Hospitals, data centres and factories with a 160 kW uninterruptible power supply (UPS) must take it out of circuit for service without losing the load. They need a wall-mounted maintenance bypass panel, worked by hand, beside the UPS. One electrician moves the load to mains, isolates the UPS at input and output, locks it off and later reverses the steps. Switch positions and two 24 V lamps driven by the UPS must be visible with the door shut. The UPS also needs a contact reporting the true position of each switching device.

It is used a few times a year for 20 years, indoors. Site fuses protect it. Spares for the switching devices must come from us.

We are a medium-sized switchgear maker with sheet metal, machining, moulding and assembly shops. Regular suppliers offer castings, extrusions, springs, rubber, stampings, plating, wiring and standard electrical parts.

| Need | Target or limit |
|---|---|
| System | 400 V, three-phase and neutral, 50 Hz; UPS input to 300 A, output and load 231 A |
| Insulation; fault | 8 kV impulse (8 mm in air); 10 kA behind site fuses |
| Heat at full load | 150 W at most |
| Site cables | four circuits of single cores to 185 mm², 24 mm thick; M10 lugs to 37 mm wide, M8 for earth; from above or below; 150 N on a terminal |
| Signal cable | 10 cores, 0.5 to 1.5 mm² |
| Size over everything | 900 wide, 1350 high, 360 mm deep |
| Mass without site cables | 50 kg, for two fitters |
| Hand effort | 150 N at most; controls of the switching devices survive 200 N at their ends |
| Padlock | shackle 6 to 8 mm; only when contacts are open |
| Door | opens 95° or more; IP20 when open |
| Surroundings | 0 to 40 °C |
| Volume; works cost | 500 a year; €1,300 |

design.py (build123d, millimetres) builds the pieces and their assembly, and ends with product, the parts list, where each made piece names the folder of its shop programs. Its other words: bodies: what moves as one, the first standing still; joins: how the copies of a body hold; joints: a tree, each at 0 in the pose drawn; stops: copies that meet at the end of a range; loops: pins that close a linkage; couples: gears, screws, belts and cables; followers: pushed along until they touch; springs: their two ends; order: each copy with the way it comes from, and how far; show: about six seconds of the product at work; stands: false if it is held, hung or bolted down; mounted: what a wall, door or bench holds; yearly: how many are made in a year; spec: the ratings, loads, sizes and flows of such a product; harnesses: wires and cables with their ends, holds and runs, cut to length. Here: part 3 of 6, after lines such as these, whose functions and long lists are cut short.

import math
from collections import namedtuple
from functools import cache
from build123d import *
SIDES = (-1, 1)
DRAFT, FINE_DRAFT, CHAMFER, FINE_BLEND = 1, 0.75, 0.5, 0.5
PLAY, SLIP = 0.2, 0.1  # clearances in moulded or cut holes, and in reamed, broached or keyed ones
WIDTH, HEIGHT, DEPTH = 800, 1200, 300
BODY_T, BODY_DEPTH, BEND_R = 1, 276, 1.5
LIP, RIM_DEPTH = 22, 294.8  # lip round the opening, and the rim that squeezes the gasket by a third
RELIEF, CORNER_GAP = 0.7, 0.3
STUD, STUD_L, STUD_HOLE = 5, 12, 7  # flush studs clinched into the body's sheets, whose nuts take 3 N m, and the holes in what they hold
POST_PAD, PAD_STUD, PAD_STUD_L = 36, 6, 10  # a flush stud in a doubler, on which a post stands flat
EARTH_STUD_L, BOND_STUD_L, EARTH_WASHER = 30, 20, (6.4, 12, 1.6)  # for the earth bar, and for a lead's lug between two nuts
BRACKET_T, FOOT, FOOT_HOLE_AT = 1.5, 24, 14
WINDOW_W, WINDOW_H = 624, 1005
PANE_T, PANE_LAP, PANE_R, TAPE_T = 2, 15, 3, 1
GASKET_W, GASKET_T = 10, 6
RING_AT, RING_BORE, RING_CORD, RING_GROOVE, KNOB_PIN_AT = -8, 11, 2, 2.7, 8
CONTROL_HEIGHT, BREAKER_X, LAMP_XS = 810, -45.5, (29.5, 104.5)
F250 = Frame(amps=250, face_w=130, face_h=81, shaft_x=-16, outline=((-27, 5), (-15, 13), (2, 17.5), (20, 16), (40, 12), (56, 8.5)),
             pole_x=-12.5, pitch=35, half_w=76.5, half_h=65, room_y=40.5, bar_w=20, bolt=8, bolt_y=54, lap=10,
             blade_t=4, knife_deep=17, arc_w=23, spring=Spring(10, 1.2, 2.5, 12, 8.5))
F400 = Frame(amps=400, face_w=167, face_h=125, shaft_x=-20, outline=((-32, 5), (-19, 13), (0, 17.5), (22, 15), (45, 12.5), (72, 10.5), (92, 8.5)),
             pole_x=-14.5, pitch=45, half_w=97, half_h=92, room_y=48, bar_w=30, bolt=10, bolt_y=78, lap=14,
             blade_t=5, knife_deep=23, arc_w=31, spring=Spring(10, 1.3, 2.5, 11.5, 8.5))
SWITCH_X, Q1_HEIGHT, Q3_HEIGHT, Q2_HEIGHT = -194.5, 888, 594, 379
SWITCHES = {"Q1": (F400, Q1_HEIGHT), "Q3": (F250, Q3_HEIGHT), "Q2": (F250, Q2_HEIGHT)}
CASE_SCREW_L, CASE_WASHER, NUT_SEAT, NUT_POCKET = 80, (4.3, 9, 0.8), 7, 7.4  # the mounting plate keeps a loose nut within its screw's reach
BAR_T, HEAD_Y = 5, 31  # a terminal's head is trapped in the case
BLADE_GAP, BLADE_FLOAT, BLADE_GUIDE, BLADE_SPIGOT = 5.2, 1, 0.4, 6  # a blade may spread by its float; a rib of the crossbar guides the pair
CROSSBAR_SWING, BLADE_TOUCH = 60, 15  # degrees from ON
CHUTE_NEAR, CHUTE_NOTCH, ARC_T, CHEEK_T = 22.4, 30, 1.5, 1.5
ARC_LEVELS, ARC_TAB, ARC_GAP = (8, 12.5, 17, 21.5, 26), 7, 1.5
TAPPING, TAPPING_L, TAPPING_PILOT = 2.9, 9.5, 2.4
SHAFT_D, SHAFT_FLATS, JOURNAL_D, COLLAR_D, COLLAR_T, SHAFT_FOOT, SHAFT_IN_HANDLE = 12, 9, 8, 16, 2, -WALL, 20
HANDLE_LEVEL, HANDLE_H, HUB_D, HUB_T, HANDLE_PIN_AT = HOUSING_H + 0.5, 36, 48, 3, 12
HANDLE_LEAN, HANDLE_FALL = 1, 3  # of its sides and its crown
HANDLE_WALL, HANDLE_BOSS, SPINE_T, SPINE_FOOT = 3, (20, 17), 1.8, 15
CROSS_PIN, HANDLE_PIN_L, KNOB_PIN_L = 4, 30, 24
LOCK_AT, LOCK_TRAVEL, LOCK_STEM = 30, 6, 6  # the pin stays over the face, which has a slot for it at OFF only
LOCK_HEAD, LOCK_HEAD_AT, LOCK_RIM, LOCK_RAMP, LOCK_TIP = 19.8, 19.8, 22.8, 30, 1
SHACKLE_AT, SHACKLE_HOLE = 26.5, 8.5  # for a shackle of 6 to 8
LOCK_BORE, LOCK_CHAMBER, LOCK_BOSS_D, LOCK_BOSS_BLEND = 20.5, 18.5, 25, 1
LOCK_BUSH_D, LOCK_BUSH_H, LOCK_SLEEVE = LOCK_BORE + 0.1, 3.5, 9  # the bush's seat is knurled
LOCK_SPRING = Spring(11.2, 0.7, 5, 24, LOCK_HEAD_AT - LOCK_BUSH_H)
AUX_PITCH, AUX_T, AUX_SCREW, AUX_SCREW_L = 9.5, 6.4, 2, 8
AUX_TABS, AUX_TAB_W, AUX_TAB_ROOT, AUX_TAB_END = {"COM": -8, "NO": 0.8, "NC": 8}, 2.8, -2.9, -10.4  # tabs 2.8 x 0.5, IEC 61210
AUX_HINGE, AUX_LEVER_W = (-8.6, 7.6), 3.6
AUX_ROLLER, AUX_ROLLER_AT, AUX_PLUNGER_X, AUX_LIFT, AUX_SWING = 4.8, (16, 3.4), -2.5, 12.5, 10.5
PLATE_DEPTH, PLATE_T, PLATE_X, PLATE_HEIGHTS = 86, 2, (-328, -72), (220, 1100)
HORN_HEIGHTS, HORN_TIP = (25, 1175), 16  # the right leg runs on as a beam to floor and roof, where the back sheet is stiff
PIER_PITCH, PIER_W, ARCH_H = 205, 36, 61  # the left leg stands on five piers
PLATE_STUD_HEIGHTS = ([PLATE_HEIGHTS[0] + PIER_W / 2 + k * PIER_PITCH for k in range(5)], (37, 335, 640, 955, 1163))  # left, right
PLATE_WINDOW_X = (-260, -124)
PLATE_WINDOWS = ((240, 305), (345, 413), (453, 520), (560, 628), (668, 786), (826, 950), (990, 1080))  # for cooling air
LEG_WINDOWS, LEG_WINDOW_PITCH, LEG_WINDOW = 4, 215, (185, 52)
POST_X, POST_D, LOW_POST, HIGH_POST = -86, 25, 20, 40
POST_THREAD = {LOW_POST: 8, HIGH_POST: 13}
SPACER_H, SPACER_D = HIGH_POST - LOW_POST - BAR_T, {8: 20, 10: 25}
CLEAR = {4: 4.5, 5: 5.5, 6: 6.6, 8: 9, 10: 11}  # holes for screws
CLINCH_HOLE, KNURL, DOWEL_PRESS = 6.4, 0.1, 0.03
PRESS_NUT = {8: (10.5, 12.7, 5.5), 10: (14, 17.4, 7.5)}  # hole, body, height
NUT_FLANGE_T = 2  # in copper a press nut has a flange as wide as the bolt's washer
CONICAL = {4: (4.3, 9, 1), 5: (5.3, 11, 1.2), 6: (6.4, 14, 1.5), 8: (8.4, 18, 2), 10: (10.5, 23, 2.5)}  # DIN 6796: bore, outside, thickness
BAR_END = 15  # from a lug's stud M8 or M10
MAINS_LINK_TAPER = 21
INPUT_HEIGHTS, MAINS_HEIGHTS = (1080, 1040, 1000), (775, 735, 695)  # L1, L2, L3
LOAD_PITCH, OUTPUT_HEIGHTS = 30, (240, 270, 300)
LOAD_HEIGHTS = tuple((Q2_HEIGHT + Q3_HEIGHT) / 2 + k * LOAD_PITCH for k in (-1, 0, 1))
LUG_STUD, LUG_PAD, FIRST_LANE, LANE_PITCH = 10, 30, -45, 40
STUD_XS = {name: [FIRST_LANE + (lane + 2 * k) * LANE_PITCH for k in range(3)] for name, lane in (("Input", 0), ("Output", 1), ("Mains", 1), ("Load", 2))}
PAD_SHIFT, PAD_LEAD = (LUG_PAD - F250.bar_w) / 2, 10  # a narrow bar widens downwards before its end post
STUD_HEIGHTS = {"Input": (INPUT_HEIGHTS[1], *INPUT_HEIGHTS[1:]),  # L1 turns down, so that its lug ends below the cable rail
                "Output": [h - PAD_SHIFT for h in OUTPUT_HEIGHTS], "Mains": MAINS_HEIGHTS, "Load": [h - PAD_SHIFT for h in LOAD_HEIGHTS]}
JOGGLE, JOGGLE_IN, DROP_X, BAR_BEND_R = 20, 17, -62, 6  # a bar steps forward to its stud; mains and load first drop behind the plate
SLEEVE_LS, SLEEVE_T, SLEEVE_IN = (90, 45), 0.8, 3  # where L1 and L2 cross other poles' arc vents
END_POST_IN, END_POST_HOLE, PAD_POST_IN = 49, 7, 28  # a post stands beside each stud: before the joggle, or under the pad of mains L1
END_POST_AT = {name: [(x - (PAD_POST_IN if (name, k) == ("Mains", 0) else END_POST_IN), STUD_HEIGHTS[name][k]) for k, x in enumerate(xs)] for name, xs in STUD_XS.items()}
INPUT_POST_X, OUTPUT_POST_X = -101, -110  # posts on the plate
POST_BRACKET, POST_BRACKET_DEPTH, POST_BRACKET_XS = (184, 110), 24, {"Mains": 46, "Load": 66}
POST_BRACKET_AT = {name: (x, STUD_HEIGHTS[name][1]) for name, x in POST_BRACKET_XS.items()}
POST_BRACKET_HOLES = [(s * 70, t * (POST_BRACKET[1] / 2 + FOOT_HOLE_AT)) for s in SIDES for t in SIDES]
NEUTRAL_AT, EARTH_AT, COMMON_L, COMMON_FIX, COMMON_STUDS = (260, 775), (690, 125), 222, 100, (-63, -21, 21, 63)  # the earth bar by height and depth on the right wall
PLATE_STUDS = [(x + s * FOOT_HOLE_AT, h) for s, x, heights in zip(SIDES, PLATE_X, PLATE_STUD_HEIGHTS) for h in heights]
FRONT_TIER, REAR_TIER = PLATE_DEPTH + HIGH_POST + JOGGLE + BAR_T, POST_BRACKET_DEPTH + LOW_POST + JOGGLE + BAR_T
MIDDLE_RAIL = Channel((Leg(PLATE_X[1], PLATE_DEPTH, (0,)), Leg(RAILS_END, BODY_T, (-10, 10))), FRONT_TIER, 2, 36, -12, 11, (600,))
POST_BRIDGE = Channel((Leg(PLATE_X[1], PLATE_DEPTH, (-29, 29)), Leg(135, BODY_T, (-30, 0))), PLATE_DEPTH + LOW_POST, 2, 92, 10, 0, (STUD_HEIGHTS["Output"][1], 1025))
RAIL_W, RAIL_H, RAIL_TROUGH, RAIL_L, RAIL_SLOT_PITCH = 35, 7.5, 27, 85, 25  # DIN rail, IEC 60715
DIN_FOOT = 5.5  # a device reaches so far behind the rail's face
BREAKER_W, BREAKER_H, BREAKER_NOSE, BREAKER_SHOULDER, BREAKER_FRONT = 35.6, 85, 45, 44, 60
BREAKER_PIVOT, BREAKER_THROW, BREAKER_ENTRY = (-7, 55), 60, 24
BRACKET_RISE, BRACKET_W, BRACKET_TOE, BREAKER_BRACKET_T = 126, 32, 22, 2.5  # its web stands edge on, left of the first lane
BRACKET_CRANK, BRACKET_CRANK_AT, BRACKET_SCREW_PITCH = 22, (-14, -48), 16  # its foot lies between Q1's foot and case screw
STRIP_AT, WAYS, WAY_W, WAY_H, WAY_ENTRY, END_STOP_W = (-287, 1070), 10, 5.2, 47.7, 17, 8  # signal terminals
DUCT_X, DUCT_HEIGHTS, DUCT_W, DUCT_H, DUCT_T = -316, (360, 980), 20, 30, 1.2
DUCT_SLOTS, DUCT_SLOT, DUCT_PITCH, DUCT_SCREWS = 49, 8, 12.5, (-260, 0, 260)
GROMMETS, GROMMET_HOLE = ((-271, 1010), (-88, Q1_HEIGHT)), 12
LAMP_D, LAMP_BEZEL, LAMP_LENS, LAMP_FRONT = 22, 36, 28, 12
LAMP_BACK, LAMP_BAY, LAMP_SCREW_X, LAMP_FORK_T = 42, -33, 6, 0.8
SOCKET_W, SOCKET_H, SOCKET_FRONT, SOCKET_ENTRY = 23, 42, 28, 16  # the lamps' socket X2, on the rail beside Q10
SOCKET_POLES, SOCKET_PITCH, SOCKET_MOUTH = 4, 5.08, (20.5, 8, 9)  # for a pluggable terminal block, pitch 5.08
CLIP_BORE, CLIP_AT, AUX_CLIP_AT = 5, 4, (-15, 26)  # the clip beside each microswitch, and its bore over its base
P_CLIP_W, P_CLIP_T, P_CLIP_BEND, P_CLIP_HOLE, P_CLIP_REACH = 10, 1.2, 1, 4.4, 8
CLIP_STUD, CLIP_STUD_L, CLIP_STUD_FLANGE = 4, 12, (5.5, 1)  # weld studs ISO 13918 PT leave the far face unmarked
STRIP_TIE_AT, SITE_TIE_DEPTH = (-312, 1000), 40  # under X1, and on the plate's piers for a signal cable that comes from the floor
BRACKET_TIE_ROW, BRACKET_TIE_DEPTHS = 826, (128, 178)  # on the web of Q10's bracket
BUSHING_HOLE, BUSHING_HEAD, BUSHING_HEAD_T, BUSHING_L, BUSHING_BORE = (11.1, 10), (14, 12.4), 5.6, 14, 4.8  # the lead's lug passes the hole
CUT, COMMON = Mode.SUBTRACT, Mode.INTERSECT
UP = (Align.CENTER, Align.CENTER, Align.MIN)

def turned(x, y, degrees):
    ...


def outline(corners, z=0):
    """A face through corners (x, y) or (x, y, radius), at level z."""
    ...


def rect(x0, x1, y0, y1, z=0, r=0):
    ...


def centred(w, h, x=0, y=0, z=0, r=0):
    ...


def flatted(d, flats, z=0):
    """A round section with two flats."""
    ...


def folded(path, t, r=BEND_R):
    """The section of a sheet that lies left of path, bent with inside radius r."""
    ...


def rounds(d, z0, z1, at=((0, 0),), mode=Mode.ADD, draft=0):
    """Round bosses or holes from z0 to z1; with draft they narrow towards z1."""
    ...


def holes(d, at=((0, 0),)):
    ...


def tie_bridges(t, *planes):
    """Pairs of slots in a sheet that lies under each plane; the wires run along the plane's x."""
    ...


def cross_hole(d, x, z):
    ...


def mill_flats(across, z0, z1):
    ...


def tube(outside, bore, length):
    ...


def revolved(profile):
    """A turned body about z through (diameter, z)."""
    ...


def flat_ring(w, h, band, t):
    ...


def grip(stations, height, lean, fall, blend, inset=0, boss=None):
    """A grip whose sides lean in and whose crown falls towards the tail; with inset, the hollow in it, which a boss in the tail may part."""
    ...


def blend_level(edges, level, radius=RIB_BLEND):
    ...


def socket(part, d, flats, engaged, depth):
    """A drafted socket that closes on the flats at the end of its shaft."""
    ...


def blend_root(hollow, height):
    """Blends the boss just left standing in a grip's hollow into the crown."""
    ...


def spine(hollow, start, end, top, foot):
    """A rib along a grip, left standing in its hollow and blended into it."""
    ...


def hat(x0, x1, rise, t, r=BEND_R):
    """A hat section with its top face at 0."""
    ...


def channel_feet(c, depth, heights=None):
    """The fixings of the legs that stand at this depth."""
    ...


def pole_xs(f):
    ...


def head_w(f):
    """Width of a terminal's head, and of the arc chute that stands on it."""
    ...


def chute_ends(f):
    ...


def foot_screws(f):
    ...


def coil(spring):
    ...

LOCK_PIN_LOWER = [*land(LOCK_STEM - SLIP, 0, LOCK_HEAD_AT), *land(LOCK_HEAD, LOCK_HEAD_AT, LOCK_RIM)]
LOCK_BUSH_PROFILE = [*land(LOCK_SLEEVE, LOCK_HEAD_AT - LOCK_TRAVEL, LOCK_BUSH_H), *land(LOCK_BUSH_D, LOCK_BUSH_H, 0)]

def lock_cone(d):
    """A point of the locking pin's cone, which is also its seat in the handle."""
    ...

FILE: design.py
def handle(f, drilled):
    form, lock, ceiling = (f.outline, HANDLE_H, HANDLE_LEAN, HANDLE_FALL), [(LOCK_AT, 0)], HANDLE_H - HANDLE_WALL - CHAMFER
    outside, inside = grip(*form, blend=2.5), grip(*form, inset=HANDLE_WALL, blend=0.8, boss=lock)
    with BuildPart() as hollow:
        add(inside)
        extrude(centred(*HANDLE_BOSS, z=HANDLE_H, r=7), -HANDLE_H - 2, taper=DRAFT, mode=CUT)
        blend_root(hollow, HANDLE_H)
        spine(hollow, 0, f.face_w, HANDLE_H, SPINE_FOOT)
    with BuildPart() as bore:
        seat = [(LOCK_BORE + CHAMFER, 0), (LOCK_BORE, 2 * CHAMFER), (LOCK_BORE, LOCK_BUSH_H - CHAMFER)]
        revolved([*seat, lock_cone(LOCK_HEAD + PLAY), lock_cone(LOCK_CHAMBER), (LOCK_CHAMBER - 2 * PLAY, ceiling)])
    with BuildPart() as part:
        rounds(HUB_D, 0, HUB_T, draft=20)
        add(outside)
        add(hollow.part, mode=CUT)
        socket(part, SHAFT_D, SHAFT_FLATS, SHAFT_IN_HANDLE, HANDLE_H - HANDLE_WALL)
        add(bore.part.moved(Pos(LOCK_AT, 0)), mode=CUT)
        blend_level(part.edges(Select.LAST), ceiling)
        if drilled:
            cross_hole(CROSS_PIN, 0, HANDLE_PIN_AT)
            cross_hole(SHACKLE_HOLE, LOCK_AT, SHACKLE_AT)  # for a padlock
    return part.part


@cache
def make_handle_250(drilled=True):
    return handle(F250, drilled)


@cache
def make_handle_400(drilled=True):
    return handle(F400, drilled)


@cache
def make_locking_pin():
    """A shackle rides up its cone and pushes the stem into the housing."""
    with BuildPart() as part:
        revolved([*LOCK_PIN_LOWER, lock_cone(LOCK_TIP)])
    return part.part


@cache
def make_locking_bush():
    with BuildPart() as part:
        revolved(LOCK_BUSH_PROFILE)
        holes(LOCK_STEM)
    return part.part


@cache
def make_locking_spring():
    return coil(LOCK_SPRING)


# ---------------------------------------------------------------- mounting plate and bars

PLATE_MID, DUCT_MID = sum(PLATE_HEIGHTS) / 2, sum(DUCT_HEIGHTS) / 2
SWITCH_FIXINGS = [(SWITCH_X + x, h + y) for f, h in SWITCHES.values() for x, y in foot_screws(f)]
BRACKET_FIXINGS = [(PLATE_X[1] - FOOT_HOLE_AT, CONTROL_HEIGHT + BRACKET_CRANK + s * BRACKET_SCREW_PITCH / 2) for s in SIDES]
STRIP_FIXINGS = [(STRIP_AT[0] + s * RAIL_SLOT_PITCH / 2, STRIP_AT[1]) for s in SIDES]
DUCT_FIXINGS = [(DUCT_X, DUCT_MID + y) for y in DUCT_SCREWS]
PLATE_NUTS = SWITCH_FIXINGS + BRACKET_FIXINGS + STRIP_FIXINGS + DUCT_FIXINGS + channel_feet(POST_BRIDGE, PLATE_DEPTH) + channel_feet(MIDDLE_RAIL, PLATE_DEPTH)
PLATE_POSTS = [(INPUT_POST_X, INPUT_HEIGHTS[0], HIGH_POST), *[(OUTPUT_POST_X, h, HIGH_POST) for h in OUTPUT_HEIGHTS[1:]], *[(POST_X, h, LOW_POST) for h in MAINS_HEIGHTS + LOAD_HEIGHTS]]
BRIDGE_POSTS = [[(x, h, LOW_POST) for x, h in places] for places in (END_POST_AT["Output"], END_POST_AT["Input"][1:])]
BRACKET_POSTS = {name: [(x, h, LOW_POST if stud - x == END_POST_IN else HIGH_POST) for (x, h), stud in zip(END_POST_AT[name], STUD_XS[name])] for name in POST_BRACKET_AT}

@cache
def make_mounting_plate():
    rise, half, right = PLATE_DEPTH - BODY_T, PLATE_HEIGHTS[1] - PLATE_MID, PLATE_X[1]
    root, (low, high) = -2 * PLATE_T - RELIEF, (h - PLATE_MID for h in HORN_HEIGHTS)
    with BuildPart() as part:
        extrude(Plane.XZ * folded([(right + FOOT, PLATE_T - rise), (right, PLATE_T - rise), (right, root)], PLATE_T, PLATE_T), HEIGHT, both=True)
        extrude(Plane.YZ * outline([(low, -rise), (low, HORN_TIP - rise), (-half, root), (half, root), (high, HORN_TIP - rise), (high, -rise)]), -WIDTH / 2, mode=COMMON)
        extrude(hat(*PLATE_X, rise, PLATE_T, PLATE_T), half, both=True)
        for low, high in PLATE_WINDOWS:
            extrude(rect(*PLATE_WINDOW_X, low - PLATE_MID, high - PLATE_MID, r=8), -PLATE_T, mode=CUT)
        with BuildSketch(Plane.YZ):
            with Locations((0, -rise / 2)), GridLocations(LEG_WINDOW_PITCH, 0, LEG_WINDOWS, 1):
                RectangleRounded(*LEG_WINDOW, 15)
        extrude(amount=SWITCH_X, mode=CUT)
        for h in PLATE_STUD_HEIGHTS[0]:
            extrude(Plane.YZ.offset(SWITCH_X) * centred(PIER_PITCH - PIER_W, 2 * ARCH_H, h + PIER_PITCH / 2 - PLATE_MID, -rise, r=15), SWITCH_X, mode=CUT)
        for d, places in ((STUD_HOLE, PLATE_STUDS), (CLINCH_HOLE, PLATE_NUTS), (CLEAR[6], [post[:2] for post in PLATE_POSTS]), (GROMMET_HOLE, GROMMETS)):
            holes(d, [(x, h - PLATE_MID) for x, h in places])
        tie_bridges(PLATE_T, Plane((STRIP_TIE_AT[0], STRIP_TIE_AT[1] - PLATE_MID), x_dir=(0, 1, 0), z_dir=(0, 0, 1)))
        tie_bridges(PLATE_T, *[Plane((PLATE_X[0], h - PLATE_MID, SITE_TIE_DEPTH - PLATE_DEPTH), x_dir=(0, 1, 0), z_dir=(-1, 0, 0)) for h in PLATE_STUD_HEIGHTS[0]])
    return part.part


@cache
def make_breaker_bracket():
    low, web, t = BREAKER_BRACKET_T - BRACKET_RISE, PLATE_X[1] - BREAKER_X, BREAKER_BRACKET_T
    middle = [(0, 0, 0), (0, BRACKET_CRANK_AT[0], 5), (BRACKET_CRANK, BRACKET_CRANK_AT[1], 5), (BRACKET_CRANK, -BRACKET_RISE, 0)]
    with BuildPart() as part:
        extrude(Plane.XZ * folded([(BRACKET_TOE, 0), (web, 0), (web, low), (web - FOOT, low)], t, t), 2 * BRACKET_W, both=True)
        extrude(Plane.YZ * outline([(y + s * BRACKET_W / 2, z, r) for s in SIDES for y, z, r in middle[::s]]), BRACKET_RISE, both=True, mode=COMMON)
        holes(CLINCH_HOLE, [(s * RAIL_SLOT_PITCH / 2, 0) for s in SIDES])
        holes(CLEAR[5], [(x - BREAKER_X, h - CONTROL_HEIGHT) for x, h in BRACKET_FIXINGS])
        tie_bridges(t, *[Plane((web, BRACKET_TIE_ROW - CONTROL_HEIGHT, depth - PLATE_DEPTH - BRACKET_RISE), x_dir=(0, 0, 1), z_dir=(-1, 0, 0)) for depth in BRACKET_TIE_DEPTHS])
    return part.part


@cache
def make_post_bracket():
    """Carries the end posts of the mains bars or of the load bars."""
    wide, high = POST_BRACKET
    with BuildPart() as part:
        extrude(Rot(0, 0, 90) * hat(-high / 2, high / 2, POST_BRACKET_DEPTH - BODY_T, PLATE_T, PLATE_T), wide / 2, both=True)
        holes(CLEAR[6], [(x - u, h - v) for name, (u, v) in POST_BRACKET_AT.items() for x, h in END_POST_AT[name]])
        holes(STUD_HOLE, POST_BRACKET_HOLES)
        for s in SIDES:  # the feet are cut back between the studs
            extrude(centred(high, FOOT, y=s * (high / 2 + FOOT), r=5), -POST_BRACKET_DEPTH, mode=CUT)
    return part.part


def bolt_place(switch, phase, end):
    """A switch terminal's bolt on the panel; end is 1 above, -1 below."""
    f, height = SWITCHES[switch]
    return SWITCH_X + pole_xs(f)[phase], height + end * f.bolt_y


def bar_end(f, post, tip):
    """The corners round a bar's end, from its upper edge to its lower; a narrow bar widens to the pad before its end post."""
    w, spread = f.bar_w / 2, LUG_PAD - f.bar_w
    return [(tip, w, 2), (tip, w - LUG_PAD, 2), *[(post - PAD_LEAD, w - LUG_PAD, 4), (post - PAD_LEAD - spread, -w, 4)] * bool(spread)]


def ups_bar(name, phase):
    """An L from a switch terminal, joggled forward to the stud for the UPS's cable."""
    switch, end, height = ("Q1", 1, INPUT_HEIGHTS[phase]) if name == "Input" else ("Q2", -1, OUTPUT_HEIGHTS[phase])
    f, (x, y) = SWITCHES[switch][0], bolt_place(switch, phase, end)
    w, run, rise, stud = f.bar_w / 2, STUD_XS[name][phase] - x, height - y, STUD_HEIGHTS[name][phase] - y
    tip, raised = run + BAR_END, run - JOGGLE_IN
    if rise - stud > w:
        raised, post = raised - BAR_BEND_R - 1, (INPUT_POST_X - x, rise)
        pad = [(run - w, rise - w, 4), (run - w, stud - BAR_END, 2), (tip, stud - BAR_END, 2), (tip, rise + w, f.bar_w)]
    else:
        post = (run - END_POST_IN, stud)
        pad = [(u, rise + v, r) for u, v, r in bar_end(f, post[0], tip)[::-end]]
    plan = [(-w, -end * f.lap, 2), (w, -end * f.lap, 2), (w, rise - end * w, 4), *pad, (-w, rise + end * w, f.bar_w + 4)]
    with BuildPart() as part:
        extrude(Plane.XZ * folded([(-w - 1, 0), (raised - JOGGLE, 0), (raised, JOGGLE), (tip + 1, JOGGLE)], BAR_T, BAR_BEND_R), abs(rise) + LUG_PAD, both=True)
        extrude(outline(plan), 2 * JOGGLE, both=True, mode=COMMON)
        holes(CLEAR[f.bolt])
        if name == "Output" and phase:
            holes(CLEAR[6], [(OUTPUT_POST_X - x, rise)])
        holes(END_POST_HOLE, [post])
        holes(LUG_STUD, [(run, stud)])
    return part.part


def site_bar(name, phase):
    """From behind a link, down past the plate's edge and behind the rear tier, to the stud for a mains or load cable."""
    switch = "Q1" if name == "Mains" else "Q3"
    f, x, (post_x, _, tall) = SWITCHES[switch][0], bolt_place(switch, phase, -1)[0], BRACKET_POSTS[name][phase]
    w, run, post, stud = f.bar_w / 2, STUD_XS[name][phase] - x, post_x - x, (f.bar_w - LUG_PAD) / 2
    pad, back = REAR_TIER - BAR_T - PLATE_DEPTH - LOW_POST, POST_BRACKET_DEPTH + tall - PLATE_DEPTH - LOW_POST
    joggle = [(run - JOGGLE_IN - JOGGLE, back), (run - JOGGLE_IN, pad)] * (back < pad)
    with BuildPart() as part:
        extrude(Plane.XZ * folded([(-w - 1, 0), (DROP_X - x, 0), (DROP_X - x, back), *joggle, (run + BAR_END + 1, pad)], BAR_T, BAR_BEND_R), LUG_PAD, both=True)
        extrude(outline([(-w, w, 2), *bar_end(f, post, run + BAR_END), (-w, -w, 2)]), PLATE_DEPTH, both=True, mode=COMMON)
        holes(PRESS_NUT[f.bolt][0])
        holes(CLEAR[6], [(POST_X - x, 0)])
        holes(END_POST_HOLE, [(post, stud)])
        holes(LUG_STUD, [(run, stud)])
    return part.part


def mains_link(phase):
    """From Q1 down to Q3; it narrows below the mains bar."""
    (x0, y0), (x1, y1) = bolt_place("Q1", phase, -1), bolt_place("Q3", phase, 1)
    shift, drop, tee = x1 - x0, y1 - y0, MAINS_HEIGHTS[phase] - y0
    rows = [(0, F400.bar_w, F400.lap, 2), (0, F400.bar_w, tee - F400.lap, 10),
            (shift, F250.bar_w, tee - F400.lap - MAINS_LINK_TAPER, 10), (shift, F250.bar_w, drop - F250.lap, 2)]
    with BuildPart() as part:
        extrude(outline([(x + s * w / 2, y, r) for s in SIDES for x, w, y, r in rows[::s]]), BAR_T)
        holes(CLEAR[F400.bolt], [(0, 0), (0, tee)])
        holes(CLEAR[F250.bolt], [(shift, drop)])
    return part.part


def load_link(tee):
    """From Q3 down to Q2, with the load bar's bolt at tee."""
    half = (Q3_HEIGHT - Q2_HEIGHT) / 2 - F250.bolt_y
    with BuildPart() as part:
        extrude(centred(F250.bar_w, 2 * (half + F250.lap), r=2), BAR_T)
        holes(CLEAR[F250.bolt], [(0, -half), (0, tee), (0, half)])
    return part.part


def make_input_bar_l1():
    return ups_bar("Input", 0)


def make_output_bar_l1():
    return ups_bar("Output", 0)


def make_mains_bar_l1():
    return site_bar("Mains", 0)


def make_load_bar_l1():
    return site_bar("Load", 0)


def make_mains_link_l1():
    return mains_link(0)


def make_input_bar_l2():
    return ups_bar("Input", 1)


def make_output_bar_l2():
    return ups_bar("Output", 1)


def make_mains_bar_l2():
    return site_bar("Mains", 1)


def make_load_bar_l2():
    return site_bar("Load", 1)


def make_mains_link_l2():
    return mains_link(1)


def make_input_bar_l3():
    return ups_bar("Input", 2)


def make_output_bar_l3():
    return ups_bar("Output", 2)


def make_mains_bar_l3():
    return site_bar("Mains", 2)


def make_load_bar_l3():
    return site_bar("Load", 2)


def make_mains_link_l3():
    return mains_link(2)


@cache
def make_outer_load_link():
    return load_link(LOAD_PITCH)


def make_middle_load_link():
    return load_link(0)


def common_bar(f):
    with BuildPart() as part:
        extrude(centred(COMMON_L, f.bar_w), BAR_T)
        holes(CLEAR[6], [(s * COMMON_FIX, 0) for s in SIDES])
        holes(f.bolt, [(x, 0) for x in COMMON_STUDS])
    return part.part


def make_neutral_bar():
    return common_bar(F400)


def make_earth_bar():
    return common_bar(F250)


def bar_spacer(bolt):
    with BuildPart() as part:
        rounds(SPACER_D[bolt], 0, SPACER_H)
        chamfer(part.edges().filter_by(GeomType.CIRCLE), CHAMFER)
        holes(CLEAR[bolt])
    return part.part


@cache
def make_bar_spacer_m8():
    return bar_spacer(8)


@cache
def make_bar_spacer_m10():
    return bar_spacer(10)


# ---------------------------------------------------------------- bought parts

PAN_HEAD = {AUX_SCREW: (4, 1.6), TAPPING: (5.5, 2.4), 4: (8, 3.1), 5: (9.5, 3.7), 6: (12, 4.6)}  # diameter, height
HEXAGON = {4: (7, 2.8, 3.2), 6: (10, 4, 5.2), 8: (13, 5.3, 6.8), 10: (16, 6.4, 8.4), 22: (27, 0, 3)}  # across flats, head, nut
PITCH = {2: 0.4, 3: 0.5, 4: 0.7, 5: 0.8, 6: 1, 8: 1.25, 10: 1.5, 22: 1.5}
TERMINAL_BOLT_L, TEE_BOLT_L, LUG_STUD_L = {8: 20, 10: 25}, 35, 30
FlangeNut = namedtuple("FlangeNut", "flats height flange edge")
FLANGE_NUT = {5: FlangeNut(8, 5, 11.8, 1), 6: FlangeNut(10, 6, 14.2, 1.1)}  # DIN 6923
LUG_T = 1  # insulated ring terminal DIN 46237 6-6


def shank(d, z0, z1):
    """A plain thread with a chamfered tip at z1."""
    tip = math.copysign(0.1 * d, z1 - z0)
    revolve(Plane.XZ * outline([(0, z0), (d / 2, z0), (d / 2, z1 - tip), (0.4 * d, z1), (0, z1)]), Axis.Z)


def hexagon(flats, height):
    with BuildSketch() as sketch:
        RegularPolygon(flats / 2, 6, major_radius=False)
    extrude(sketch.sketch, height)
    Cone(0.48 * flats + 1.7 * height, 0.48 * flats, height, align=UP, mode=COMMON)


@cache
def make_pan_screw(d, length):
    head, height = PAN_HEAD[d]
    with BuildPart() as part:
        rounds(head, 0, height)
        fillet(part.edges().group_by(Axis.Z)[-1], height / 2)
        for w, h in ((d, d / 5), (d / 5, d)):
            extrude(centred(w, h, z=height), -height / 2, mode=CUT)
        shank(d, 0, -length)
    return part.part


@cache
def make_case_screw():
    with BuildPart() as part:
        rounds(7, 0, 4)
        with BuildSketch(Plane.XY.offset(4)):
            RegularPolygon(1.5, 6, major_radius=False)
        extrude(amount=-2.2, mode=CUT)
        shank(4, 0, -CASE_SCREW_L)
    return part.part


@cache
def make_set_screw(d, length):
    with BuildPart() as part:
        shank(d, 0, -length)
        with BuildSketch():
            RegularPolygon(d / 4, 6, major_radius=False)
        extrude(amount=-0.4 * d, mode=CUT)
    return part.part


@cache
def make_hex_bolt(d, length):
    with BuildPart() as part:
        hexagon(*HEXAGON[d][:2])
        shank(d, 0, -length)
    return part.part


@cache
def make_nut(d):
    with BuildPart() as part:
        hexagon(*HEXAGON[d][::2])
        holes(d)
    return part.part


@cache
def make_lock_nut():
    with BuildPart() as part:
        hexagon(*HEXAGON[4][::2])
        rounds(6.6, 0, 5)
        holes(4)
    return part.part


@cache
def make_flange_nut(d):
    nut = FLANGE_NUT[d]
    with BuildPart() as part:
        hexagon(nut.flats, nut.height)
        revolved([(nut.flange, 0), (nut.flange, nut.edge), (nut.flats - PLAY, nut.height / 3)])
        holes(d)
    return part.part


@cache
def make_press_nut(d, neck, body, height, grip_length):
    with BuildPart() as part:
        rounds(body, 0, height)
        rounds(neck, 0, -grip_length)
        holes(d)
    return part.part


@cache
def make_washer(bore, outside, t):
    return tube(outside, bore, t)


@cache
def make_terminal_nut(d):
    hole, body, height = PRESS_NUT[d]
    with BuildPart() as part:
        revolved([(hole + KNURL, -3), (hole + KNURL, 0), (CONICAL[d][1], 0), (CONICAL[d][1], NUT_FLANGE_T), (body, NUT_FLANGE_T + 1), (body, height)])
        holes(d)
    return part.part


@cache
def make_bar_sleeve(bar_w, length):
    with BuildPart() as part:
        with BuildSketch(Plane.YZ):
            RectangleRounded(bar_w + 2 * SLEEVE_T, BAR_T + 2 * SLEEVE_T, SLEEVE_T)
            Rectangle(bar_w, BAR_T, mode=CUT)
        extrude(amount=length)
    return part.part


@cache
def make_pull_knob():
    """DIN 319 C20."""
    with BuildPart() as part:
        with Locations((0, 0, 8)):
            Sphere(10)
        split(bisect_by=Plane.XY)
        rounds(5, 0, 9.1, mode=CUT)
    return part.part


@cache
def make_press_stud(d, length):
    with BuildPart() as part:
        shank(d, 0, length)
        if d > 6:
            rounds(1.6 * d, 0, -2)
    return part.part


@cache
def make_dowel(d, length):
    with BuildPart() as part:
        rounds(d, 0, length)
        chamfer(part.edges().filter_by(GeomType.CIRCLE), 0.5)
    return part.part


@cache
def make_spring_pin(length):
    with BuildPart() as part:
        rounds(CROSS_PIN, 0, -length)
        chamfer(part.edges().filter_by(GeomType.CIRCLE), 0.75, 0.4)
        holes(CROSS_PIN - 1.6)
        extrude(centred(0.48, CROSS_PIN, y=-CROSS_PIN / 2), -length, mode=CUT)
    return part.part


def make_o_ring():
    with BuildPart() as part:
        Torus((RING_BORE + RING_CORD) / 2, RING_CORD / 2)
    return part.part


def make_door_gasket():
    return flat_ring(WIDTH - 2 * LIP - BODY_T, HEIGHT - 2 * LIP - BODY_T, GASKET_W, GASKET_T)


def make_glazing_tape():
    return flat_ring(WINDOW_W + PANE_LAP, WINDOW_H + PANE_LAP, PANE_LAP - 3, TAPE_T)


@cache
def make_post(height):
    with BuildPart() as part:
        rounds(0.8 * POST_D, 0, height)
        with BuildSketch(Plane.XY.offset(0.3 * height)):
            RegularPolygon(POST_D / 2, 8)
        extrude(amount=0.4 * height)
        rounds(6, 0, POST_THREAD[height], mode=CUT)
        rounds(6, height, height - POST_THREAD[height], mode=CUT)
    return part.part


@cache
def make_cable_clip():
    with BuildPart() as part:
        extrude(centred(16, 16, r=2), 0.8)
        extrude(centred(8, CLIP_BORE + 3), CLIP_AT + CLIP_BORE / 2 + 1)
        with Locations(Location((0, 0, CLIP_AT), (0, 90, 0))):
            Hole(CLIP_BORE / 2)
        extrude(centred(8, 2, z=CLIP_AT), CLIP_BORE, mode=CUT)
    return part.part


@cache
def make_p_clip(d):
    """The bundle runs along y over the origin; the hole lies at +x."""
    loop, bend, hole = (d + P_CLIP_T) / 2, P_CLIP_BEND + P_CLIP_T / 2, d / 2 + P_CLIP_REACH
    axis, upper, end = d / 2 + P_CLIP_T, 1.5 * P_CLIP_T + PLAY, hole + P_CLIP_W / 2
    fall = math.degrees(math.asin((axis - upper - bend) / (loop + bend)))
    knee = turned(loop + bend, 0, fall)[0]
    with BuildPart() as part:
        with BuildLine(Plane.XZ) as path:
            Line((end, P_CLIP_T / 2), (0, P_CLIP_T / 2))
            CenterArc((0, axis), loop, -90, -270 - fall)
            CenterArc((knee, upper + bend), bend, 180 - fall, 90 + fall)
            Line((knee, upper), (end, upper))
        with BuildSketch(Plane((end, 0, P_CLIP_T / 2), x_dir=(0, 1, 0), z_dir=(-1, 0, 0))):
            Rectangle(P_CLIP_W, P_CLIP_T)
        sweep(path=path.line)
        holes(P_CLIP_HOLE, [(hole, 0)])
        fillet(part.edges().filter_by(Axis.Z).group_by(Axis.X)[-1], 0.4 * P_CLIP_W)
    return part.part


@cache
def make_weld_stud():
    flange, t = CLIP_STUD_FLANGE
    with BuildPart() as part:
        rounds(flange, 0, t)
        shank(CLIP_STUD, t, CLIP_STUD_L)
    return part.part


def make_lead_bushing():
    """Its two halves close round the lead and snap into a hole with two flats."""
    (hole, flats), tail, neck = BUSHING_HOLE, BUSHING_HEAD_T - BUSHING_L, -BRACKET_T - SLIP
    with BuildPart() as part:
        revolved([(hole - 2, tail), (hole + 1, neck), (hole - PLAY, neck), (hole - PLAY, 0)])
        mill_flats(flats - PLAY, tail, 0)
        extrude(centred(2 * hole, 0.3), tail, mode=CUT)
        extrude(flatted(*BUSHING_HEAD), BUSHING_HEAD_T)
        fillet(part.edges().group_by(Axis.Z)[-1], 0.8)
        holes(BUSHING_BORE)
    return part.part


@cache
def make_aux_switch():
    with BuildPart() as part:
        extrude(rect(-9.9, 9.9, AUX_TAB_ROOT, 7.3, r=0.4), AUX_T)
        holes(2.35, [(s * AUX_PITCH / 2, 0) for s in SIDES])
        with Locations((*AUX_HINGE, AUX_T / 2)):
            Cylinder(0.65, AUX_LEVER_W + PLAY, mode=CUT)
        with Locations((AUX_PLUNGER_X, 5.9, AUX_T / 2)):
            Box(2.9, 2.8, 2.1, mode=CUT)
    return part.part


@cache
def make_aux_tabs():
    with BuildPart() as part:
        for x in AUX_TABS.values():
            extrude(rect(x - 0.25, x + 0.25, AUX_TAB_END, AUX_TAB_ROOT, (AUX_T - AUX_TAB_W) / 2), AUX_TAB_W)
        with Locations(Location((0, AUX_TAB_END + 2.2, AUX_T / 2), (0, 90, 0))):
            Hole(0.6)
    return part.part


@cache
def make_aux_lever():
    reach, rise = AUX_ROLLER_AT
    with BuildPart() as part:
        with Locations(Location((*AUX_HINGE, AUX_T / 2), (0, 0, AUX_LIFT))):
            Cylinder(0.6, AUX_LEVER_W)
            with Locations((reach / 2, 0)):
                Box(reach, 0.3, AUX_LEVER_W)
            with Locations(*[(reach, rise / 2 + 0.3, s * (AUX_LEVER_W - 0.3) / 2) for s in SIDES]):
                Box(2, rise + 0.9, 0.3)
            with Locations(AUX_ROLLER_AT):
                Cylinder(AUX_ROLLER / 2, AUX_LEVER_W - 0.6)
                Cylinder(0.6, AUX_LEVER_W + 0.4)
        with Locations(Location((AUX_PLUNGER_X, 6.3, AUX_T / 2), (-90, 0, 0))):
            Cylinder(1, 2.55, align=UP)
    return part.part


@cache
def make_din_rail():
    """DIN rail, hat 35 x 7.5; z = 0 is its back."""
    side = [(RAIL_TROUGH / 2, 0), (RAIL_TROUGH / 2, RAIL_H - 1), (RAIL_W / 2, RAIL_H - 1)]
    with BuildPart() as part:
        extrude(Plane.YZ * folded([(-y, z) for y, z in side[::-1]] + side, 1, 0.4), RAIL_L / 2, both=True)
        with BuildSketch():
            with GridLocations(RAIL_SLOT_PITCH, 0, RAIL_L // RAIL_SLOT_PITCH, 1):
                SlotOverall(15, 5.3)
        extrude(amount=1, mode=CUT)
    return part.part


def din_body(width, height, shoulder, nose, front):
    """A modular device with its DIN foot; z = 0 is the rail's face."""
    extrude(centred(width, height, z=-DIN_FOOT), DIN_FOOT + shoulder)
    extrude(centred(width, nose), front)
    extrude(centred(width, RAIL_W - 3), -DIN_FOOT, mode=CUT)
    extrude(centred(width, RAIL_W + PLAY), -1 - PLAY, mode=CUT)


def make_lamp_breaker():
    y, z = BREAKER_PIVOT
    with BuildPart() as part:
        din_body(BREAKER_W, BREAKER_H, BREAKER_SHOULDER, BREAKER_NOSE, BREAKER_FRONT)
        with Locations(Location((0, y, z), (0, 90, 0))):
            Cylinder(7 + PLAY / 2, BREAKER_W - 4, mode=CUT)
        extrude(centred(BREAKER_W - 4, 16, y=y, z=BREAKER_FRONT), -2, mode=CUT)
        with Locations((0, 0, BREAKER_ENTRY)), GridLocations(BREAKER_W / 2, BREAKER_H, 2, 2):  # wire entries
            Box(9, 16, 8, mode=CUT)
        with Locations((0, 0, BREAKER_SHOULDER)), GridLocations(BREAKER_W / 2, BREAKER_H - 18, 2, 2):  # clamp screws
            Cylinder(3.5, 12, mode=CUT)
        extrude(centred(0.4, BREAKER_NOSE, z=BREAKER_FRONT), -0.4, mode=CUT)  # seam between the poles
    return part.part


def make_breaker_toggle():
    with BuildPart() as part:
        with BuildSketch(Plane.YZ):
            Circle(7)
            SlotCenterPoint((0, 6.5), (0, 13), 6)
        extrude(amount=BREAKER_W / 2 - 2 - PLAY / 2, both=True)
    return part.part


@cache
def make_rail_terminal():
    with BuildPart() as part:
        din_body(WAY_W, WAY_H, 31.5, 33.4, 42)
        with Locations((0, 0, WAY_ENTRY)), GridLocations(0, WAY_H, 1, 2):
            Box(3.6, 16, 8, mode=CUT)
        rounds(3.5, 42, 34, [(0, -11), (0, 11)], CUT)
    return part.part


def make_lamp_socket():
    """Screw clamps above, the plug's mouth below."""
    wide, deep, high = SOCKET_MOUTH
    with BuildPart() as part:
        din_body(SOCKET_W, SOCKET_H, SOCKET_FRONT - 4, SOCKET_H - 2, SOCKET_FRONT)
        with Locations((0, -SOCKET_H / 2, SOCKET_ENTRY)):
            Box(wide, 2 * deep, high, mode=CUT)
        with Locations((0, SOCKET_H / 2, SOCKET_ENTRY)), GridLocations(SOCKET_PITCH, 0, SOCKET_POLES, 1):  # wire entries
            Box(3.6, 2 * deep, 4, mode=CUT)
        with Locations((0, SOCKET_H / 2 - 5, SOCKET_FRONT)), GridLocations(SOCKET_PITCH, 0, SOCKET_POLES, 1):  # clamp screws
            Cylinder(1.75, 10, mode=CUT)
    return part.part


@cache
def make_end_stop():
    with BuildPart() as part:
        extrude(centred(END_STOP_W, 44, z=-DIN_FOOT), DIN_FOOT + 28)
        chamfer(part.edges().filter_by(Axis.X).group_by(Axis.Z)[-1], 8)
        extrude(centred(END_STOP_W, RAIL_W - 3), -DIN_FOOT, mode=CUT)
        extrude(centred(END_STOP_W, RAIL_W), -1, mode=CUT)
        rounds(5, 28, 20, mode=CUT)
    return part.part


DUCT_L = DUCT_HEIGHTS[1] - DUCT_HEIGHTS[0]


def make_wire_duct():
    with BuildPart() as part:
        extrude(centred(DUCT_W, DUCT_L), DUCT_H)
        extrude(centred(DUCT_W - 2 * DUCT_T, DUCT_L, z=DUCT_T), DUCT_H, mode=CUT)
        with Locations((0, 0, 5)), GridLocations(0, DUCT_PITCH, 1, DUCT_SLOTS):  # open slots: a finished harness is laid in from the front
            Box(DUCT_W, DUCT_SLOT, DUCT_H, align=UP, mode=CUT)
        for s in SIDES:  # groove for the lid's barb
            extrude(centred(1, DUCT_L, s * DUCT_W / 2, z=DUCT_H - 2.5), 1.5, mode=CUT)
        holes(CLEAR[5], [(0, y) for y in DUCT_SCREWS])
    return part.part


def make_duct_lid():
    w = DUCT_W / 2
    side = [(w + 1, 1), (w + 1, -2.4), (w, -2.4), (w - 0.5, -1), (w, -1), (w, 0)]
    with BuildPart() as part:
        extrude(Plane.XZ * outline(side + [(-x, z) for x, z in side[::-1]]), DUCT_L / 2, both=True)
    return part.part


@cache
def make_grommet():
    r = GROMMET_HOLE / 2
    with BuildPart() as part:
        revolve(Plane.XZ * outline([(r - 1.2, 1.5, 0.8), (r + 1.5, 1.5, 0.8), (r + 1.5, 0), (r, 0), (r, -PLATE_T), (r + 0.4, -PLATE_T),
                                    (r - 0.4, -PLATE_T - 4), (r - 1.2, -PLATE_T - 4, 0.4)]), Axis.Z)
        with BuildSketch():
            with PolarLocations(r, 6):  # slits between its fingers
                Rectangle(4, 1.5)
        extrude(amount=-PLATE_T - 4, mode=CUT)
    return part.part


@cache
def make_lamp_body():
    """A 22 mm device, IEC 60947-5-1."""
    with BuildPart() as part:
        rounds(LAMP_BEZEL, 0, LAMP_FRONT / 2)
        chamfer(part.edges().group_by(Axis.Z)[-1], 2.5)
        rounds(LAMP_D, 0, -LAMP_BACK)
        for s in SIDES:
            extrude(rect(s, s * LAMP_D, -LAMP_D, LAMP_D, -LAMP_BACK), LAMP_BACK + LAMP_BAY, mode=CUT)
        rounds(3, LAMP_BAY, LAMP_BAY + 6, [(s * LAMP_SCREW_X, 0) for s in SIDES], CUT)  # M3
        rounds(LAMP_D, LAMP_FRONT / 2, 1.5, mode=CUT)  # the lens screws in
    return part.part


@cache
def make_lamp_lens():
    with BuildPart() as part:
        rounds(LAMP_LENS, LAMP_FRONT / 2, LAMP_FRONT)
        fillet(part.edges().group_by(Axis.Z)[-1], 3)
        rounds(LAMP_D, LAMP_FRONT / 2, 2)
    return part.part


@cache
def make_lamp_nut():
    with BuildPart() as part:
        rounds(29, 0, 5)
        holes(LAMP_D)
        with PolarLocations(15, 12):
            Hole(1.5)
    return part.part


@cache
def make_lamp_terminal():
    with BuildPart() as part:
        extrude(centred(6.5, 11), -1)
        rounds(6, 0, -4)
        extrude(centred(6, 0.8, z=-4), 1.2, mode=CUT)
        shank(3, 0, 5)
    return part.part


# ---------------------------------------------------------------- where everything sits

AT, BODIES = {}, {"cabinet": []}
JOINS, JOINTS, STOPS, LOOPS, COUPLES, FOLLOWERS, SPRINGS = ([] for _ in range(7))
ENDS, HOLDS, WIRED_AFTER = {}, {}, {}  # where wires end, what holds them, and the copy after which they are fitted
FRONT, BACK, ABOVE, BELOW, LEFT, RIGHT = [0, -1, 0], [0, 1, 0], [0, 0, 1], [0, 0, -1], [-1, 0, 0], [1, 0, 0]
OVER, ACROSS = Rot(180, 0, 0), Plane.YZ.location  # a piece's z towards the wall, or along x


def panel(x, height, depth):
    """A place on the panel; a piece's z points at the operator."""
    return Pos(x, -depth, height) * Rot(90, 0, 0)


def spot(place, x=0, y=0, z=0):
    return [round(v, 3) for v in (place * Pos(x, y, z)).position]


def pointing(place, x=0, y=0, z=0):
    """A move along a place's own axes."""
    return [round(b - a, 3) for a, b in zip(spot(place), spot(place, x, y, z))]


def put(piece, *places):
    """Sets copies of a piece, and gives their names."""
    known = AT.setdefault(piece, [])
    known.extend(places)
    return [f"{piece}-{k + 1}" for k in range(len(known) - len(places), len(known))]


def latest(piece):
    return f"{piece}-{len(AT[piece])}"


def join(how, copies, hosts):
    """Joins each copy to its host, or all to one."""
    JOINS.extend([copy, hosts[k % len(hosts)], how] for k, copy in enumerate(copies))
    return copies


def step(copies, way=None, travel=60):
    return {"put": copies, "from": way, "travel": travel} if way else {"put": copies}


def unit(name, steps, way=FRONT, travel=150, path=None):
    """Built aside, then put in."""
    return [{"group": name, "steps": steps}, {"put": ["@" + name], "path": path} if path else step(["@" + name], way, travel)]


def joint(name, kind, on, copies, at, axis, reach, back=0, **more):
    BODIES[name] = copies
    JOINTS.append({"name": name, "type": kind, "on": on, "moves": name, "at": at, "axis": axis, "range": [round(back, 3), round(reach, 3)], **more})


def stop(name, at, a, b):
    STOPS.append({"joint": name, "at": round(at, 3), "between": a + b})


def p_clip(name, d, metal, host, place):
    """The step that welds a stud to the bare host, and those that fit a P-clip on it; its bundle runs along y, over this place on the host."""
    foot, seat = place * Pos(d / 2 + P_CLIP_REACH, 0), CLIP_STUD_FLANGE[1] + CASE_WASHER[2]
    top = seat + 2 * P_CLIP_T + PLAY
    stud, clip = join("weld", put(f"{metal} weld stud", foot), host), put(f"P-clip {d}", place * Pos(0, 0, seat))  # capacitor discharge
    washers, nut = put("Clip washer", foot * Pos(0, 0, CLIP_STUD_FLANGE[1]), foot * Pos(0, 0, top)), put("Clip nut", foot * Pos(0, 0, top + CASE_WASHER[2]))
    HOLDS[name] = {"by": clip[0], "at": spot(place, z=seat + P_CLIP_T + d / 2), "along": pointing(place, y=1)}
    welding, *fitting = (step(copies, pointing(place, z=1), 120) for copies in (stud, washers[:1], clip, washers[1:], nut))
    return welding, fitting


def sprung_screws(piece, d, places):
    """Conical washers, and the screws on them."""
    return put(f"Conical washer M{d}", *places), put(piece, *[p * Pos(0, 0, CONICAL[d][2]) for p in places])


def studded_pad(piece, stud, place, host, path):
    """The steps that clinch a stud into its pad, and weld the pad to a sheet."""
    pad = join("weld", put(piece, place), host)  # spot welds
    return unit(f"{pad[0].lower()} with stud", [step(pad), step(join("press", put(stud, place), pad), pointing(place, z=-1))], path=path)

def earth_point(name, stud, place):
    """What goes onto an earth stud, in its order. A first nut and a washer make the seat for the lead's lug, which points along x."""
    seat = FLANGE_NUT[PAD_STUD].height + EARTH_WASHER[2]
    stack = [("Flange nut", 0), ("Earth washer", FLANGE_NUT[PAD_STUD].height), ("Conical washer M6", seat + LUG_T), ("Earth nut", seat + LUG_T + CONICAL[6][2])]
    ENDS[name] = {"on": stud, "by": "ring M6", "at": spot(place, z=seat), "out": pointing(place, 1), "row": pointing(place, z=1)}
    return [copy for piece, level in stack for copy in put(piece, place * Pos(0, 0, level))]


def lay_out_pole(name, f, place, crossbar):
    """One pole about its place on the crossbar's axis: what turns with the crossbar, a blade, and the steps for its blades, terminals and chutes."""
    axle, fitting, (_, far) = place * ACROSS * Rot(0, 0, CROSSBAR_SWING), {}, chute_ends(f)
    for end, half, out, way in (("upper", 0, 1, BACK), ("lower", 180, -1, FRONT)):
        side = place * Rot(half, 0, 0)
        strap = put(f"Terminal {f.amps}", side)
        fixed = join("solder", put(f"Fixed knife {f.amps}", side * ACROSS), strap)  # a silver braze by induction
        nut = join("press", put(f"Terminal nut M{f.bolt}", place * Pos(0, out * f.bolt_y, -BAR_T / 2) * OVER), strap)
        fitting[end + " terminal"] = unit(f"{name} {end} terminal", [step(strap), step(fixed, way), step(nut, BACK)])
        plates = put(f"Arc plate {f.amps}", *[side * Pos(0, 0, level) for level in ARC_LEVELS])
        cheeks = put(f"Arc cheek {f.amps}", *[side * Pos(x, 0, 0) * ACROSS for x in (-head_w(f) / 2, f.arc_w / 2)])
        for cheek in cheeks:
            join("press", plates, [cheek])
        screen = put(f"Arc screen {f.amps}", side * Pos(0, far + CHEEK_T) * Rot(90, 0, 0))
        fitting[end + " chute"] = [*unit(f"{name} {end} chute", [step(cheeks[:1]), step(plates, RIGHT), step(cheeks[1:], RIGHT)]), step(screen, FRONT, 150)]
    turning = put("Blade spacer", axle * Pos(0, 0, -BLADE_GAP / 2))
    stacking = [step(turning[:1])]
    for hand, facing, way in (("left", OVER, LEFT), ("right", Rot(0, 0, 0), RIGHT)):
        face, slide = axle * facing * Pos(0, 0, BLADE_GAP / 2), f"{name} {hand} blade"
        moving, spring = put(f"Contact blade {f.amps}", face), put(f"Contact spring {f.amps}", face * Pos(0, 0, f.blade_t))
        joint(slide, "slide", crossbar, moving, spot(face), way, BLADE_FLOAT)
        stop(slide, 0, moving, turning[:1])
        stop(slide, BLADE_FLOAT, moving, BODIES[crossbar][:1])
        FOLLOWERS.append({"joint": slide, "between": moving + fixed, "toward": -1})
        SPRINGS.append({"copy": spring[0], "from": [crossbar, spot(face, z=f.blade_t + f.spring.fitted)], "to": [slide, spot(face, z=f.blade_t)]})
        turning += spring
        stacking += [step(moving, way), step(spring, way)]
    fitting["blades"] = unit(f"{name} blades", stacking, path=[pointing(axle, y=60)])
    return turning, moving, fitting
